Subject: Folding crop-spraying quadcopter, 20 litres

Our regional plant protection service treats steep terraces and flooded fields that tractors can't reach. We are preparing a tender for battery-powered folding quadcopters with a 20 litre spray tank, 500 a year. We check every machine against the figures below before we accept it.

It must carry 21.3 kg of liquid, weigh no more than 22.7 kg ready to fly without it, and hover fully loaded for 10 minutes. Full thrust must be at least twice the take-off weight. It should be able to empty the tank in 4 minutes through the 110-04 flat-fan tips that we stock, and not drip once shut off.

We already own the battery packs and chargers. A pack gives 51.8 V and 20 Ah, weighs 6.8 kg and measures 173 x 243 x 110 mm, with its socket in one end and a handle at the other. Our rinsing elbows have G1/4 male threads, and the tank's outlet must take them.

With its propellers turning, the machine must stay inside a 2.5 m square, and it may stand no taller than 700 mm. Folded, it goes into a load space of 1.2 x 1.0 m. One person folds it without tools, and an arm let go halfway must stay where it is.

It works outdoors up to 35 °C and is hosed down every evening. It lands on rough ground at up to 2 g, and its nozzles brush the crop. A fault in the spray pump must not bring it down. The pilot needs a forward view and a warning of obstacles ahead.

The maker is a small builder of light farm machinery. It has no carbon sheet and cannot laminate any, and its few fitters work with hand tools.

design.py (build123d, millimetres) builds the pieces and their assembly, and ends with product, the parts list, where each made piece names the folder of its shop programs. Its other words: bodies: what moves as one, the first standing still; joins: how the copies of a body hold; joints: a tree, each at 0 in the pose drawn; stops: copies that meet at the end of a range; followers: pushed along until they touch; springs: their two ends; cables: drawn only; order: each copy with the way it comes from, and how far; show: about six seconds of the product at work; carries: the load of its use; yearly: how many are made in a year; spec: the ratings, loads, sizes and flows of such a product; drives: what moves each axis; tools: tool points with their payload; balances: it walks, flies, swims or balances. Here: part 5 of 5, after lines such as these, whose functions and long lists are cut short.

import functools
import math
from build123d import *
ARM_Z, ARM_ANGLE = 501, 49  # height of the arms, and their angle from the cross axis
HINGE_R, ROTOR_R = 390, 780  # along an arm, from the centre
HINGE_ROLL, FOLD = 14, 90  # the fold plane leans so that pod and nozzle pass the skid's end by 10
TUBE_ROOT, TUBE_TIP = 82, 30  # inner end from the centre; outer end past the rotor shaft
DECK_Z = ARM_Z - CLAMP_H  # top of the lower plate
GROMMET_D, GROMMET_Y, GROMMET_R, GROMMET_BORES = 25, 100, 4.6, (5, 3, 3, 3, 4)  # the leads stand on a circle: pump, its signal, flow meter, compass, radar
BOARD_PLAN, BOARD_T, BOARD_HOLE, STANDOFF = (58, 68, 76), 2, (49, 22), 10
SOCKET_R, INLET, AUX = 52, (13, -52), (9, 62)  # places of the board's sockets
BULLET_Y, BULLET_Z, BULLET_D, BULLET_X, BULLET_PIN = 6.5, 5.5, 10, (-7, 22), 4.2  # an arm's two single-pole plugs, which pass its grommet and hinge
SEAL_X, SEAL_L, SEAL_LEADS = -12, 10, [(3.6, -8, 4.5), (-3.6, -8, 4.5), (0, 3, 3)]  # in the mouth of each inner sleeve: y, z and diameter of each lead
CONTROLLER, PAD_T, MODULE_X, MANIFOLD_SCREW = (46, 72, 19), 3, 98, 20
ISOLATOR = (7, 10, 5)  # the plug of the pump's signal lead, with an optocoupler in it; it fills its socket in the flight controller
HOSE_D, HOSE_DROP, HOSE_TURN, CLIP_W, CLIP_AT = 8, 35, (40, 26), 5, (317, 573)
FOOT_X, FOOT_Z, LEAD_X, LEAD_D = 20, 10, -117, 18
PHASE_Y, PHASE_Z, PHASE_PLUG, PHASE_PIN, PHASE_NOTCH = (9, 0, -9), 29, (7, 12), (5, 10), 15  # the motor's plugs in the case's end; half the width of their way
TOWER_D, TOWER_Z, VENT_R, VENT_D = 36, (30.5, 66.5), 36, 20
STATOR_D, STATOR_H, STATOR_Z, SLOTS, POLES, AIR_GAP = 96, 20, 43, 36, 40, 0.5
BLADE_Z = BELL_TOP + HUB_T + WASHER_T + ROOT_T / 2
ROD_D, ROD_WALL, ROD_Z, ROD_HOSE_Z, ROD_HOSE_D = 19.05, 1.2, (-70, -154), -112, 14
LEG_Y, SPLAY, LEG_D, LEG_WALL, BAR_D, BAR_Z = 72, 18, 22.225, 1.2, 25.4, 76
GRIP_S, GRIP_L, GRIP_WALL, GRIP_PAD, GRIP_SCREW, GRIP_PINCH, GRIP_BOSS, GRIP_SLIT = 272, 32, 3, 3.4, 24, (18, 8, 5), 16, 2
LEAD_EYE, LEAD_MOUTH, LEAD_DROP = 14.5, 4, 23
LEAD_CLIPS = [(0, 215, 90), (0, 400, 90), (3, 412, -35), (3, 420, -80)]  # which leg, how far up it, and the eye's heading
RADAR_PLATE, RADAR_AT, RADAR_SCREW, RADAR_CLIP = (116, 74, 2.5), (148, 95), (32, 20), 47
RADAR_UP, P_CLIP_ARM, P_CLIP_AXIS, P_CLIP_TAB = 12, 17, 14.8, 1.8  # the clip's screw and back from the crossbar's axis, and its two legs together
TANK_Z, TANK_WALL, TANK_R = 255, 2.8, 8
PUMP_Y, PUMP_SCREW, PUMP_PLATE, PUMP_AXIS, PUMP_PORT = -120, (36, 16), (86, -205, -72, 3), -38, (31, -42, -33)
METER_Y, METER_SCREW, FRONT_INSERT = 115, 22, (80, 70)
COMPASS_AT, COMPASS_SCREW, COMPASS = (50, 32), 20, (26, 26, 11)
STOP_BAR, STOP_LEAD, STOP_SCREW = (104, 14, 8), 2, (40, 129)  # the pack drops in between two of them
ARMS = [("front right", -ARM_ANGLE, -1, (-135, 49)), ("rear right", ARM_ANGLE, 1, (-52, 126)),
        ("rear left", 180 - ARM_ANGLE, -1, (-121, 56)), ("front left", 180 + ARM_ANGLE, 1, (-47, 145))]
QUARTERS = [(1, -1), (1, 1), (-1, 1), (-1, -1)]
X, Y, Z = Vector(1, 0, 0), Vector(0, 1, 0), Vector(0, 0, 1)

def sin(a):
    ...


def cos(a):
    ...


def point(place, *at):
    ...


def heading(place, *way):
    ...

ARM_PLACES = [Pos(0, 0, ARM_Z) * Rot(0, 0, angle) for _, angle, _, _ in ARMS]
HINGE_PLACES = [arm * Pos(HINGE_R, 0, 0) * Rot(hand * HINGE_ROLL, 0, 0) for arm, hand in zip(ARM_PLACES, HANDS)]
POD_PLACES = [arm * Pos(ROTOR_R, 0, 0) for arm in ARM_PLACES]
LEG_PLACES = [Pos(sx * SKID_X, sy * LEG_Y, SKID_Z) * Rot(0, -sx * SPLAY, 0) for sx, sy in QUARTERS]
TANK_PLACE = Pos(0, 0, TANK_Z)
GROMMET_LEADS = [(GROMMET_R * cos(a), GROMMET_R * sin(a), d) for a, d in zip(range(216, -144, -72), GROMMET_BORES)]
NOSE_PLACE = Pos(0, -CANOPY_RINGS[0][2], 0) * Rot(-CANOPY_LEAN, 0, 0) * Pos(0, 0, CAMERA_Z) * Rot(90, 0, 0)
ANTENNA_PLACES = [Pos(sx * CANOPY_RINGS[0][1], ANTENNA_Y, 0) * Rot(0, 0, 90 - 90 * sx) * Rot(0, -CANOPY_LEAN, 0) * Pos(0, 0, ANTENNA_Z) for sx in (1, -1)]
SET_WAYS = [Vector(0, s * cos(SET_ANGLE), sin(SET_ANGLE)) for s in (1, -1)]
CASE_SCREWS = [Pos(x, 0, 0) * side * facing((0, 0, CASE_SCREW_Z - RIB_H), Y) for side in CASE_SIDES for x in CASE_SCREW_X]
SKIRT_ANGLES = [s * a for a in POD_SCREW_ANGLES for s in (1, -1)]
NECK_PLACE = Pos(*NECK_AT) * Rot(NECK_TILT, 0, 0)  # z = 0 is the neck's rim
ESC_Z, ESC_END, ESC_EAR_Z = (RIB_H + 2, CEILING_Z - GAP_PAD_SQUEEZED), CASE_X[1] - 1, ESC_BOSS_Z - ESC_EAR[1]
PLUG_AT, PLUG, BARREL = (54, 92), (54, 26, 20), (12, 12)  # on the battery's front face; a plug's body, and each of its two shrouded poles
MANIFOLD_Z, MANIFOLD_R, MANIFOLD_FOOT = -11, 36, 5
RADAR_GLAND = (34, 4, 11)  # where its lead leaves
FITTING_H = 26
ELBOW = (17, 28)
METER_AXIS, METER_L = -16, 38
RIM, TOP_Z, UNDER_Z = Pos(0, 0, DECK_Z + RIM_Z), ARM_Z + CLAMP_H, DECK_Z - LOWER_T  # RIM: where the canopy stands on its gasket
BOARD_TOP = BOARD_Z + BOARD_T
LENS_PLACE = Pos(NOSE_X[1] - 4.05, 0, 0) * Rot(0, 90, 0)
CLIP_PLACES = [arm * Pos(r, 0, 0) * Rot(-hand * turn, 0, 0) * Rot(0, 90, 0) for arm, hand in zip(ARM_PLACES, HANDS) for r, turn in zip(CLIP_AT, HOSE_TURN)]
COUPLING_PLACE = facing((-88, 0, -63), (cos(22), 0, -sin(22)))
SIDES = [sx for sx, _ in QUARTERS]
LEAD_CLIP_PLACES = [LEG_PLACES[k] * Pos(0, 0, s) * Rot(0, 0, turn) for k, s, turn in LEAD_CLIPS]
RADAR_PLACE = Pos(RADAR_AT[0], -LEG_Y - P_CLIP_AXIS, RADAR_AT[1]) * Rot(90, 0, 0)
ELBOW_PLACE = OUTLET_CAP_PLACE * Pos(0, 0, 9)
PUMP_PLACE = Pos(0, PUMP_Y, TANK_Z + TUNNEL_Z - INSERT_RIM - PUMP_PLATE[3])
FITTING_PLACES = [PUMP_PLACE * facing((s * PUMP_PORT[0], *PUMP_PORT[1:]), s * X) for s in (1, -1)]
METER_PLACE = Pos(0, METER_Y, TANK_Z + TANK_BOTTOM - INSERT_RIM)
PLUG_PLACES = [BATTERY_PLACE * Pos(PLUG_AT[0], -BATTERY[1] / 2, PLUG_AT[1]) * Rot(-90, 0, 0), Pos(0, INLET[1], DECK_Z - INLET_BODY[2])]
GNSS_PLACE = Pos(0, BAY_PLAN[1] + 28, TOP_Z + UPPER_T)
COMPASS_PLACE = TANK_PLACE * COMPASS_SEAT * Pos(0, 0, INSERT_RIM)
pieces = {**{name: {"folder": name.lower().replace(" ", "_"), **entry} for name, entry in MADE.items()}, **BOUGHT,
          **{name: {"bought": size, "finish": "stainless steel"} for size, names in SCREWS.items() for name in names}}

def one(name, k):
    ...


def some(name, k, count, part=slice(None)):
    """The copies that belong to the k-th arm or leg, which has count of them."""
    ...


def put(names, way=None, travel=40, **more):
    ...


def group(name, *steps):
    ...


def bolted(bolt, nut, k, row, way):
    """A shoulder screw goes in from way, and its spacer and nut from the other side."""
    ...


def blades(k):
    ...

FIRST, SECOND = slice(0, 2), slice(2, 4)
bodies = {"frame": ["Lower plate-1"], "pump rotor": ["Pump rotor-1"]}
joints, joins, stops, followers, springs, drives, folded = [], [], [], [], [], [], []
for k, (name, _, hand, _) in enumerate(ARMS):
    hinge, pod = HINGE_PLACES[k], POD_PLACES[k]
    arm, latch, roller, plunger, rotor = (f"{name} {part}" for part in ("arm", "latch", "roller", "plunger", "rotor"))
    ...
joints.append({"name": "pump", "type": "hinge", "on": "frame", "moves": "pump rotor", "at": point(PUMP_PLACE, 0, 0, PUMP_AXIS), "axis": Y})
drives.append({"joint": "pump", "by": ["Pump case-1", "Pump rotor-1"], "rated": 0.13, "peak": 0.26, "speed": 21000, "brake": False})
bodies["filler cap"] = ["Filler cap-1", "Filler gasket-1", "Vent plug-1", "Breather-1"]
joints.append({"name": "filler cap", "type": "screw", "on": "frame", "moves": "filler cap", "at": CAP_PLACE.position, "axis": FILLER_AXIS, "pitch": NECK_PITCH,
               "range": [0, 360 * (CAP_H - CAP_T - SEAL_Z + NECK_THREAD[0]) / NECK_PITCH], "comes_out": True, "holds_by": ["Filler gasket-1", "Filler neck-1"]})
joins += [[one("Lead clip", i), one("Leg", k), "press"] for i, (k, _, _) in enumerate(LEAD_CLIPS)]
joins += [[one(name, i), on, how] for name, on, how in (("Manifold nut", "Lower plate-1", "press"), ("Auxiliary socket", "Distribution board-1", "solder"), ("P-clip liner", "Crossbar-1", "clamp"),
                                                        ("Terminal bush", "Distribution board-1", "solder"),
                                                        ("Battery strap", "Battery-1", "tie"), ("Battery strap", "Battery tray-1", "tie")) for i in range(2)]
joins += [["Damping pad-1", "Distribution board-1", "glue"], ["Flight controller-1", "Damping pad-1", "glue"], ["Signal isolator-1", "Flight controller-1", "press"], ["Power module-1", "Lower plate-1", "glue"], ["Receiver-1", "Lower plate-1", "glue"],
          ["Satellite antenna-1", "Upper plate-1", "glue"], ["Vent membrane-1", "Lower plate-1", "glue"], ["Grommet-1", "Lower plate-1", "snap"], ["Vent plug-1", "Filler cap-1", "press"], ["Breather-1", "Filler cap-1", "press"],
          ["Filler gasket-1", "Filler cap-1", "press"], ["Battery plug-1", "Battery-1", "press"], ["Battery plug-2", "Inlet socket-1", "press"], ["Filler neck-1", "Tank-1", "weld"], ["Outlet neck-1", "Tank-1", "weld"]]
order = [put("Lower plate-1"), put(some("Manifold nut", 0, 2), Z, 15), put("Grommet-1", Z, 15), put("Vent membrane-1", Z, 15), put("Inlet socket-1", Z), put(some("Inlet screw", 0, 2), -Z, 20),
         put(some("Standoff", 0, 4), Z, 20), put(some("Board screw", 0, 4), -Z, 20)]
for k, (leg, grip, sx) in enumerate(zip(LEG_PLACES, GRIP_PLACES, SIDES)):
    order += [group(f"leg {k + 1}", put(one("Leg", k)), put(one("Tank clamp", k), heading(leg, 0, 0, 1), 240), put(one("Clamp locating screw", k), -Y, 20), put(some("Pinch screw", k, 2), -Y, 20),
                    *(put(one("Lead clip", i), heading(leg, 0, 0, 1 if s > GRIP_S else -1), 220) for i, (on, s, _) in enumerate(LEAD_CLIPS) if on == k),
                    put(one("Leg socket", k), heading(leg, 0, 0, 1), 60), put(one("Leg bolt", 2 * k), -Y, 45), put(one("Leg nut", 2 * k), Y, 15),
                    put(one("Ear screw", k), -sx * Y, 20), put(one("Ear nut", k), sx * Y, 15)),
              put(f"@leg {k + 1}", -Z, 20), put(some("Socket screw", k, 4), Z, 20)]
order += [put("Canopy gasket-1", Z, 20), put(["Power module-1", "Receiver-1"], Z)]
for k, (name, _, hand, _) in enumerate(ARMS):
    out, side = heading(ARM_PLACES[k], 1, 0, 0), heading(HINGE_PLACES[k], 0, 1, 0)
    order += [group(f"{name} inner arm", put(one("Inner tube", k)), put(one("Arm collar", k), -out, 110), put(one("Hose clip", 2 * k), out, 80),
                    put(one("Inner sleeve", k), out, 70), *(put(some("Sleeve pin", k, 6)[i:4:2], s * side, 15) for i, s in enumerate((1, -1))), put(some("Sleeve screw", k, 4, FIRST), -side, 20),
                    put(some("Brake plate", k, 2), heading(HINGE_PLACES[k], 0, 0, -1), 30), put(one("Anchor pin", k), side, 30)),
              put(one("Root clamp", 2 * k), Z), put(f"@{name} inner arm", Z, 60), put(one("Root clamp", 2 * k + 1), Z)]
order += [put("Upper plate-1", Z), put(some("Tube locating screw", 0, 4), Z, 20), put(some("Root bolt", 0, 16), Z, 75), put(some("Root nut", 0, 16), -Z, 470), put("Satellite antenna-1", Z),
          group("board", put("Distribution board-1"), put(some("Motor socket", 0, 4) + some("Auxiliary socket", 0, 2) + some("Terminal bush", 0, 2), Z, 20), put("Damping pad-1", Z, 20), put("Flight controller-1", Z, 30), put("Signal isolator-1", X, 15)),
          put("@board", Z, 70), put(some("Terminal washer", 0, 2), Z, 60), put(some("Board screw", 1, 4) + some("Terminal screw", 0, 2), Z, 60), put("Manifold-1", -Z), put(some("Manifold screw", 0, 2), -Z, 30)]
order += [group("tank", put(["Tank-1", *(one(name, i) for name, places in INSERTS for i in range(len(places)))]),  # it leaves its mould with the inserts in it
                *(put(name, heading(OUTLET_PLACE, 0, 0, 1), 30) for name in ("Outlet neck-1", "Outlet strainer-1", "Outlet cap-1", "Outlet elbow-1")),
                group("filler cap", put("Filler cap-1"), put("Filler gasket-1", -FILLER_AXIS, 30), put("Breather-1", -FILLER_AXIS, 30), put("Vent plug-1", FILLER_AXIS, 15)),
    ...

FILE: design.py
for bar, ends, way in (("@front crossbar", (0, 3), -Y), ("Crossbar-2", (1, 2), Y)):
    inner, outer = ([one("Crossbar tee " + "AB"[SIDES[k] * way.Y * s > 0], k) for k in ends] for s in (-1, 1))
    order += [put(inner, -way, 25), put(bar, way, 30), put(outer, way, 25), put([one("Leg bolt", 2 * k + 1) for k in ends], -Y, 40),
              put([one("Leg nut", 2 * k + 1) for k in ends], Y, 15), *(put(some("Tee screw", k, 2), path=[-SIDES[k] * 40 * Y, -120 * Z]) for k in ends)]
for i, (ends, sx) in enumerate((((0, 1), 1), ((2, 3), -1))):
    out = heading(LEG_PLACES[ends[0]], sx, 0, 0)
    order += [group(f"skid {i + 1}", put(one("Skid", i)), *(put(one(n, 2 * i + j), way, far) for n, far in (("Skid sleeve", 170), ("Skid plug", 20)) for j, way in enumerate((-Y, Y)))),
              put([one("Skid tee", 2 * k + 1 - i) for k in ends], -out, 25), put(f"@skid {i + 1}", out, 30), put([one("Skid tee", 2 * k + i) for k in ends], out, 25),
              put([c for k in ends for c in (one("Foot bolt", k), one("Tee screw", 8 + 2 * k + i))], out, 40), put([c for k in ends for c in (one("Foot nut", k), one("Tee screw", 9 + 2 * k - i))], -out, 25)]
for k, (name, _, hand, _) in enumerate(ARMS):
    out, across_arm = heading(ARM_PLACES[k], 1, 0, 0), heading(ARM_PLACES[k], 0, 1, 0)
    side, over = heading(HINGE_PLACES[k], 0, 1, 0), heading(HINGE_PLACES[k], 0, 0, 1)
    rings = [[one("Bearing outer ring", 2 * k + i), one("Bearing inner ring", 2 * k + i)] for i in range(2)]
    order += [group(f"{name} outer arm", put(one("Outer tube", k)), put(one("Hose clip", 2 * k + 1), -out, 190),
                    group(f"{name} sleeve", put(one("Outer sleeve", k)), put(one("Hinge bush", k), side, 20), *(put(c, s * side, 15) for c, s in zip(some("Brake lining", k, 2), (1, -1))),
                          put(one("Plunger spring", k), out, 20), put(one("Latch plunger", k), out, 30), put(one("Plunger clip", k), over, 15)),
                    put(f"@{name} sleeve", -out, 70), *(put(c, s * side, 15) for c, s in zip(some("Sleeve pin", k, 6)[4:], (1, -1))), put(some("Sleeve screw", k, 4, SECOND), -side, 20),
                    put(one("Mount half", 2 * k), Z), put(one("Mount half", 2 * k + 1), -Z), put(one("Lead grommet", k), Z, 15),
                    group(f"{name} floor", put(one("Case floor", k)), *(put(c, heading(POD_PLACES[k] * place, 0, 0, -1), 10) for c, place in zip(some("Case nut", k, 4), CASE_SCREWS))),
                    group(f"{name} controller", put(one("Controller case", k)), put(one("Gap pad", k), -Z), put(one("Speed controller", k), -Z), put(some("Controller screw", k, 4), -Z, 25), put(f"@{name} floor", -Z, 25),
                          *(put(c, heading(POD_PLACES[k] * place, 0, 0, 1), 15) for c, place in zip(some("Case screw", k, 4), CASE_SCREWS))),
                    *(put(c, heading(POD_PLACES[k], *way), 15) for c, way in zip(some("Mount locating screw", k, 2), SET_WAYS)), put(f"@{name} controller", Z), put(some("Mount screw", k, 6), -Z, 65),
                    group(f"{name} motor", put(one("Motor base", k)), put(rings[0], Z), put(one("Outer spacer", k), Z), put(one("Inner spacer", k), Z), put(rings[1], Z), put(one("Circlip", k), Z, 15), put(one("Stator", k), Z),
                          group(f"{name} bell", put(one("Bell cap", k)), put(one("Motor shaft", k), Z, 60), put(one("Rotor ring", k), -Z), put(one("Magnet ring", k), -Z)),
                          put(f"@{name} bell", Z, 60), put(one("Shaft washer", k), -Z, 30), put(one("Shaft screw", k), -Z, 30)),
                    put(some("Phase plug", k, 3), out, 15), put(f"@{name} motor", Z), put(some("Motor screw", k, 4), -Z),  # its leads are long enough to be plugged in with the motor held 40 above its place
                    group(f"{name} lamp", put(one("Pod lens", k)), put(one("Pod lamp", k), -out, 15)),
                    put(one("Pod left", k), across_arm, 70), put(f"@{name} lamp", -across_arm, 60), put(one("Pod right", k), -across_arm, 70),
                    *(put(c, heading(POD_PLACES[k], cos(a), sin(a), 0), 15) for c, a in zip(some("Pod screw", k, 4), SKIRT_ANGLES)),
                    put(one("Nozzle mount", k), -Z), put(some("Nozzle screw", k, 4), -Z, 25), put(one("Nozzle boot", k), -Z), put(one("Boot screw", k), hand * across_arm), put(one("Boot nut", k), -hand * across_arm, 15),
                    put(one("Nozzle rod", k), -Z), put(one("Rod pin", k), across_arm), put(one("Nozzle body", k), -Z), put(one("Nozzle locating screw", k), -Y, 15), put(one("Nozzle cap", k), -Z)),
              # The arm's leads pass the open inner tube with their plugs on; the split seal closes round them at the hinge, where it also comes out again
              put(one("Tube seal", k), out, 20), put(f"@{name} outer arm", out), put(one("Thrust sleeve", k), -side, 15), put(one("Brake spring", k), -side, 15),
              *bolted("Hinge bolt", "Hinge nut", k, 0, -side), put(one("Latch spring", k), over, 20),
              group(f"{name} lever", put(one("Latch lever", k)), put(one("Catch roller", k), -over, 20), *bolted("Catch pin", "Catch nut", k, 2, hand * side)),
              put(f"@{name} lever", path=[4 * heading(HINGE_PLACES[k], 1, 0, 0), 30 * over]), *bolted("Lever bolt", "Lever nut", k, 1, hand * side), put(one("Hose coupling", k), -Z, 30)]
order += [group("canopy", put("Canopy-1"), put("Camera seal-1", heading(NOSE_PLACE, 0, 0, 1), 15),
                put(["Camera-1", *some("Camera lamp", 0, 2)], heading(NOSE_PLACE, 0, 0, 1)), put(some("Camera screw", 0, 2), heading(NOSE_PLACE, 0, 0, -1), 15),
                *(step for i, base in enumerate(ANTENNA_PLACES) for step in (put([one("Antenna base", i), one("Antenna whip", i)], heading(base, 1, 0, 0), 20), put(one("Antenna nut", i), heading(base, -1, 0, 0), 15)))),
          put("@canopy", Z, 130), put(some("Canopy screw", 0, 4), Z, 90), put(some("Canopy nut", 0, 4), -Z, 15)]
for k, (name, _, _, _) in enumerate(ARMS):  # each propeller is built from a matched pair of blades and balanced whole, before it goes on its motor
    washers = some("Blade washer", k, 4)
    order += [group(f"{name} balanced propeller", put(one("Propeller hub", k)), put(some("Pivot sleeve", k, 2), Z, 20), put(washers[::2], Z, 25),
                    *(step for i, blade in enumerate(blades(k)) for step in (group(f"blade {2 * k + i + 1}", put(one("Blade bush", 2 * k + i)), put(blade, Z)), put(f"@blade {2 * k + i + 1}", Z))),
                    put(washers[1::2], Z, 20), put(some("Blade spring", k, 2), Z, 20), put(one("Propeller yoke", k), Z, 20), put(some("Blade bolt", k, 2), Z)),
              put(f"@{name} balanced propeller", Z), put(some("Hub screw", k, 2), Z)]
order += [put("Battery plug-2", -Z, 20), put("Battery-1", path=[[0, 0, STOP_BAR[2] + 1], [0, 380, 0]]), put(some("Battery strap", 0, 2), in_place="wound"), put("Battery plug-1", -Y, 15)]

# Supply: the 14S 25 C pack gives 51.8 V: 105 A in a loaded hover, and 444 A with all four drives at their peak, which the flight controller allows for 3 s.
#   It passes the anti-spark plug (the isolator), two 4 AWG leads (7 K warmer after such a peak), the inlet socket and the distribution board, all rated for that peak.
#   51.8 V, 27 A each, 111 A peak: 150 A bullet plugs, two 12 AWG silicone leads in the arm (19 K warmer after a peak), speed controller, three plugged phase leads, stator.
#   Each speed controller limits its own current, and also feeds its pod lamp with 5 V.
#   51.8 V, 1.2 A, fuse F1: auxiliary socket 1, pump with its own driver. A fault there stops only the spray.
#   51.8 V, 1 A, fuse F2: auxiliary socket 2, power module, whose three outputs are fused apart.
#   F1 and F2 are sand-filled 5 x 20 ceramic fuses, T 3.15 A, that break 1500 A at 300 V DC; the full pack drives 1200 A at most through one, which clears in under 1 ms.
#   12 V, 1.5 A from the power module: receiver, and through it the camera with its lamps.
#   12 V, 1.5 A from the power module: radar, by a four-core lead whose other pair is the CAN bus.
#   5 V, 3 A from the power module, in one lead with that bus: flight controller, and through it the satellite antenna, compass and flow meter.
#   The flight controller has a signal lead to each speed controller, the pump, flow meter, compass, receiver and satellite antenna.
#   The pump's has an optocoupler in its plug, so that supply voltage on it can't reach the flight controller.
#   The pack's own fuse and protection board open only on a short circuit, above 600 A for 5 ms, and so later than F1 and F2.
#   There are no motor brakes, encoders or stop button: the radio disarms the drives, and the battery plug cuts everything.
#   If the link fails on the ground, the flight controller switches the drives off within 2 s; the propellers then run on until they stand still.
cables = []


def cable(d, finish, *stations):
    """Each station: body, place, a point in that place, and the direction there."""
    cables.append({"d": d, "finish": finish, "through": [[body, point(place, *at), heading(place, *Vector(way).normalized())] for body, place, at, way in stations]})


def on_frame(*stations):
    return [("frame", Pos(), at, way) for at, way in stations]


RED, DARK, GREY, CLEAR_HOSE = "#b3201a rubber", "black rubber", "#8a8c90 rubber", "#e4e8ec plastic"
COIL_AT, COIL_R, COIL_PITCH, COIL_TURNS = 40, 12.5, 96, 2  # the leads lie in a loose coil in the outer tube: 60 of slack, of which the fold takes 55 at most
PHASE_LANES, PHASE_LANE_Z = (25.3, 21.2, -23), 31  # the phase leads go round the motor's tower to its far vent, which gives them their slack
PORT_Z = BOARD_TOP + PAD_T + 10.5  # the flight controller's sockets
for k, (name, _, hand, _) in enumerate(ARMS):
    root, pod, arm, (sx, sy) = ARM_PLACES[k], POD_PLACES[k], f"{name} arm", QUARTERS[k]

    def through_arm(y, z, rise, *dip):
        """From the seal, across the hinge and up into the controller."""
        start, run, steps = math.degrees(math.atan2(z, y)), COIL_PITCH / math.tau, 4 * COIL_TURNS
        coil = [(arm, root, (HINGE_R + COIL_AT + COIL_PITCH * i / 4, COIL_R * cos(a), COIL_R * sin(a)), (run, -COIL_R * sin(a), COIL_R * cos(a))) for i, a in ((i, start + 90 * i) for i in range(steps + 1))]
        return [*(("frame", root, (HINGE_R + SEAL_X + x, y, z), X) for x in (0, SEAL_L)), *coil, *dip, (arm, pod, (LEAD_X + rise, y, 18 + max(z, 0)), Z), (arm, pod, (LEAD_X + rise, y, ESC_Z[0]), Z)]
    for (y, z, d), s, finish in zip(SEAL_LEADS, (1, -1), (RED, DARK)):
        cable(d, finish, ("frame", root, (SOCKET_R + BULLET_X[1], s * BULLET_Y, BOARD_TOP + BULLET_Z - ARM_Z), X), ("frame", root, (TUBE_ROOT + 20, s * d / 2, z), X),
              ("frame", root, (HINGE_R - 40, s * d / 2, z), X), *through_arm(y, z, 1))
    y, z, d = SEAL_LEADS[2]
    cable(d, GREY, *on_frame(((sx * (CONTROLLER[0] / 2 - 1.5), sy * 24, PORT_Z), (sx, 0, 0))), ("frame", root, (SOCKET_R + 8, y, z), X), *through_arm(y, z, -4, (arm, pod, (LEAD_X - 19, -3, 7), (1, 0.2, 0))))
    for y, r in zip(PHASE_Y, PHASE_LANES):
        s = math.copysign(1, r)
        cable(3.5, DARK, (arm, pod, (ESC_END + PHASE_PLUG[1], y, PHASE_Z), X), *((arm, pod, (abs(r) * cos(a), r * sin(a), PHASE_LANE_Z), (sin(a), -s * cos(a), 0)) for a in (135, 90, 45)),
              (arm, pod, (VENT_R + 3, 0.6 * y, STATOR_Z - 3.5), (1, 0, 1.5)))
    cable(2.5, GREY, (arm, pod, (LEAD_X + 5.5, 0, ESC_Z[0]), -Z), (arm, pod, (LEAD_X + 5.5, 0, 15), -Z), (arm, pod, (LEAD_X + 20.5, 0, 0), X), (arm, pod * LENS_PLACE, (0, 0, -1.3), Z))
    inner, outer, coupling = CLIP_PLACES[2 * k], CLIP_PLACES[2 * k + 1], pod * COUPLING_PLACE
    cable(HOSE_D, DARK, ("frame", root, (MANIFOLD_R - 10, 0, UNDER_Z + MANIFOLD_Z - ARM_Z), X), ("frame", root, (185, 0, UNDER_Z + MANIFOLD_Z - ARM_Z), X), ("frame", inner, (HOSE_DROP, 0, 0), Z),
          (arm, outer, (HOSE_DROP, 0, 0), Z), (arm, coupling, (0, 0, -24), Z), (arm, coupling, (0, 0, -4), Z))
    cable(HOSE_D, DARK, (arm, coupling, (0, 0, 4), Z), (arm, coupling, (0, 0, 24), Z), (arm, pod, (-9, 0, ROD_HOSE_Z), (1, 0, -1)), (arm, pod, (-1, 0, ROD_HOSE_Z - 21), -Z), (arm, pod, (0, 0, ROD_Z[1] - 2), -Z))
for s, clip, (y, low, top) in ((-1, LEAD_CLIP_PLACES[2], (-93, 362, 431)), (1, LEAD_CLIP_PLACES[3], (-104, 360, 444))):  # battery leads: across the bay, and back through the clips on the front left leg
    end = (-PLUG[0] / 2, s * 6, -PLUG[2] / 2)
    cable(10.5, DARK, ("frame", PLUG_PLACES[0], end, -X), *on_frame((point(PLUG_PLACES[0], *end) + Vector(-40, 0, 5), -X), ((-84, y, low), (-1, 0, 0))), ("frame", clip, (LEAD_DROP, 0, 0), Z),
          *on_frame(((-88, INLET[1] - 12 - 9 * s, top), (1, 0.35, 0.3))), ("frame", PLUG_PLACES[1], (end[0], -end[1], end[2]), X))
half = CONTROLLER[0] / 2 - 1.5
cable(4, RED, *on_frame(((-AUX[0], AUX[1], BOARD_TOP + 16), Z), ((6, AUX[1] - 10, 521), (1, -0.5, 0)), ((50, 22, 519), (1, -0.4, 0)), ((MODULE_X - 8, 10, DECK_Z + 15), -Z)))  # power module
for s, side in ((1, MODULE_X - 17), (-1, MODULE_X - 16)):  # from the power module and the receiver, over the board's capacitors
    cable(3, GREY, *on_frame(((s * side, 0, DECK_Z + 10), (-s, 0, 0.3)), ((s * BOARD_PLAN[0], 0, PORT_Z), -s * X), ((s * half, 0, PORT_Z), -s * X)))
cable(3, GREY, *on_frame((point(GNSS_PLACE, 0, -25, 6), -Y), ((-30, 30, TOP_Z + 4), (-0.5, -0.6, -0.5)), ((-37, 12, PORT_Z + 12), -Z), ((-half, 12, PORT_Z), X)))  # satellite antenna
cable(4, DARK, ("frame", RIM * NOSE_PLACE, (0, 0, 0), -Z), *on_frame(((0, -90, 517), Y), ((-50, -24, 518), (-1, 0.6, 0)), ((8 - MODULE_X, -8, DECK_Z + 13), -Z)))  # camera
cable(3, RED, *on_frame(((MODULE_X - 8, -10, DECK_Z + 15), Z), ((50, -14, 515), -X), ((-50, -14, 515), -X), ((8 - MODULE_X, 8, DECK_Z + 13), -Z)))  # 12 V
for base, sx in zip(ANTENNA_PLACES, (1, -1)):
    cable(2, DARK, ("frame", RIM * base, (-8, 0, 0), -X), *on_frame(((sx * 70, 20, TOP_Z + 10), (-sx, -0.5, 0)), ((sx * 38, 4, TOP_Z), (-sx * 0.6, 0, -1)), ((-60, 4 * sx, 510), -X), ((-MODULE_X - 4, 4 * sx, DECK_Z + 13), -Z)))


def down_leg(lead, finish, start, *ends):
    """From the electronics through the grommet, and down through the clips on the front right leg."""
    (x, y, d), (low, high) = GROMMET_LEADS[lead], LEAD_CLIP_PLACES[:2]
    cable(d, finish, *on_frame(*start, ((x, GROMMET_Y + y, DECK_Z + 8), -Z), ((x, GROMMET_Y + y, UNDER_Z - 6), -Z), ((70, 60 + y, 445 + x), (1, -1, -0.2))),
          ("frame", high, (LEAD_DROP + y, x, 0), -Z), ("frame", low, (LEAD_DROP + 20 + y, x, GRIP_S - LEAD_CLIPS[0][1]), -Z), ("frame", low, (LEAD_DROP + y, x, 0), -Z), *on_frame(*ends))


pump_lead = point(PUMP_PLACE, 28, -4, PUMP_AXIS)
down_leg(0, DARK, [((AUX[0], AUX[1], BOARD_TOP + 16), Z), ((6, 78, 521), Y)], ((178, -85, 165), (-0.6, -0.6, -0.4)), ((85, -122, 150), -X), (pump_lead, -X))
down_leg(1, GREY, [((half + ISOLATOR[0], 12, PORT_Z), X), ((31, 40, 509), Y)], ((178, -94, 160), (-0.6, -0.6, -0.4)), ((85, -130, 150), -X), (pump_lead - Y * 8, -X))
radar_lead = point(RADAR_PLACE * Pos(0, RADAR_UP, RADAR_PLATE[2]), *RADAR_GLAND)
down_leg(4, DARK, [((MODULE_X - 8, 20, DECK_Z + 15), Z), ((66, 30, 512), (-1, 0.5, 0.1)), ((26, 64, 514), (-0.6, 1, 0))],  # radar: 12 V and CAN from the power module
         ((188, -64, 178), (-0.3, -0.6, -1)), (radar_lead + Vector(20, 0, 16), -Z), (radar_lead + X * 4, -X), (radar_lead, -X))
down_leg(3, GREY, [((half, -12, PORT_Z), X), ((38, 10, 510), Y), ((26, 64, 508), (-0.4, 1, 0))],  # compass
         ((194, 20, 156), (-0.3, 1, -0.4)), ((120, 140, 114), (-1, 0.4, -0.1)), (point(COMPASS_PLACE, 20, 29, 6), (-1, 0.2, 0.05)), (point(COMPASS_PLACE, 0, COMPASS[1] / 2, 6), heading(COMPASS_PLACE, 0, -1, 0)))
down_leg(2, GREY, [((-half, -12, PORT_Z), -X), ((-44, 10, 508), Y), ((-22, 66, 510), (0.5, 1, 0))], ((190, 20, 150), (-0.3, 1, -0.5)), ((70, METER_Y + 16, 100), -X), (point(METER_PLACE, 14, 9, -22), -X))
# Liquid: outlet, flow meter, clear suction hose, pump, pressure hose, manifold
cable(12, CLEAR_HOSE, ("frame", ELBOW_PLACE, (ELBOW[1] - 15, 0, ELBOW[0]), X), ("frame", ELBOW_PLACE, (ELBOW[1] + 4, 0, ELBOW[0]), X), *on_frame(((105, LEG_Y, 102), (0, 1, 0.15))),
      ("frame", METER_PLACE, (METER_L + 8, 0, METER_AXIS), -X), ("frame", METER_PLACE, (METER_L - 15, 0, METER_AXIS), -X))
cable(12, CLEAR_HOSE, ("frame", METER_PLACE, (15 - METER_L, 0, METER_AXIS), -X), *on_frame(((-80, METER_Y, 106), -X), ((-168, 20, 165), (-0.3, -1, 0.5)), ((-178, -110, 215), (0, -1, 0.1)), ((-135, -172, 190), (1, -0.2, -0.7))),
      ("frame", FITTING_PLACES[1], (0, 0, FITTING_H + 4), -Z), ("frame", FITTING_PLACES[1], (0, 0, 6), -Z))
cable(12, DARK, ("frame", FITTING_PLACES[0], (0, 0, 6), Z), ("frame", FITTING_PLACES[0], (0, 0, FITTING_H + 4), Z),
      *on_frame(((140, -155, 185), (1, 0.4, 0.6)), ((180, -70, 212), (0.1, 1, 0.2)), ((187, 30, 262), (0, 0.2, 1)), ((138, 30, 412), (-sin(SPLAY), -0.1, cos(SPLAY))),
                ((MANIFOLD_R + 24, 0, UNDER_Z + MANIFOLD_Z), -X), ((MANIFOLD_R - 10, 0, UNDER_Z + MANIFOLD_Z), -X)))

NAMES = [name for name, _, _, _ in ARMS]
stow = {joint: value for stowed in folded for joint, value in stowed.items()}
product = {
    "name": "Folding 20 litre crop sprayer quadcopter", "yearly": 500, "balances": True,
    "pieces": pieces, "bodies": bodies, "joins": joins, "joints": joints, "stops": stops, "followers": followers, "springs": springs, "drives": drives, "cables": cables, "order": order,
    "tools": [{"on": "Tank-1", "at": [0, 0, TANK_Z], "payload_kg": 21.3}],
    "show": [{"move": stow, "seconds": 1}, {"move": {f"{n} fold": FOLD for n in NAMES}, "seconds": 1}, {"move": {f"{n} fold": 0 for n in NAMES}, "seconds": 1},
             {"move": dict.fromkeys(stow, 0), "seconds": 1}, {"move": {**{f"{n} rotor": 1800 for n in NAMES}, "pump": 1800}, "light": True, "seconds": 3, "steady": True}],
    "carries": [{"on": ["Tank-1"], "newtons": 209}],
    "spec": {"grams": 22700, "volts": 51.8, "watts": 5500, "run_hours": 0.17,  # in a loaded hover
             "loads": [{"on": "Propeller hub-1", "newtons": 274, "way": Z, "at": point(POD_PLACES[0], 0, 0, BLADE_Z)},  # full thrust
                       {"in": "Tank-1", "bar": 0.06}],  # the tank is vented: the liquid's head at 2 g
             "flows": [{"of": "water", "bar": 0.06, "in": point(TANK_PLACE * NECK_PLACE, 0, 0, -10), "out": point(ELBOW_PLACE, ELBOW[1] - 4, 0, ELBOW[0]), "bore": 7.5}],
             "mates": [["Outlet cap-1", "G1/4"]]},
}
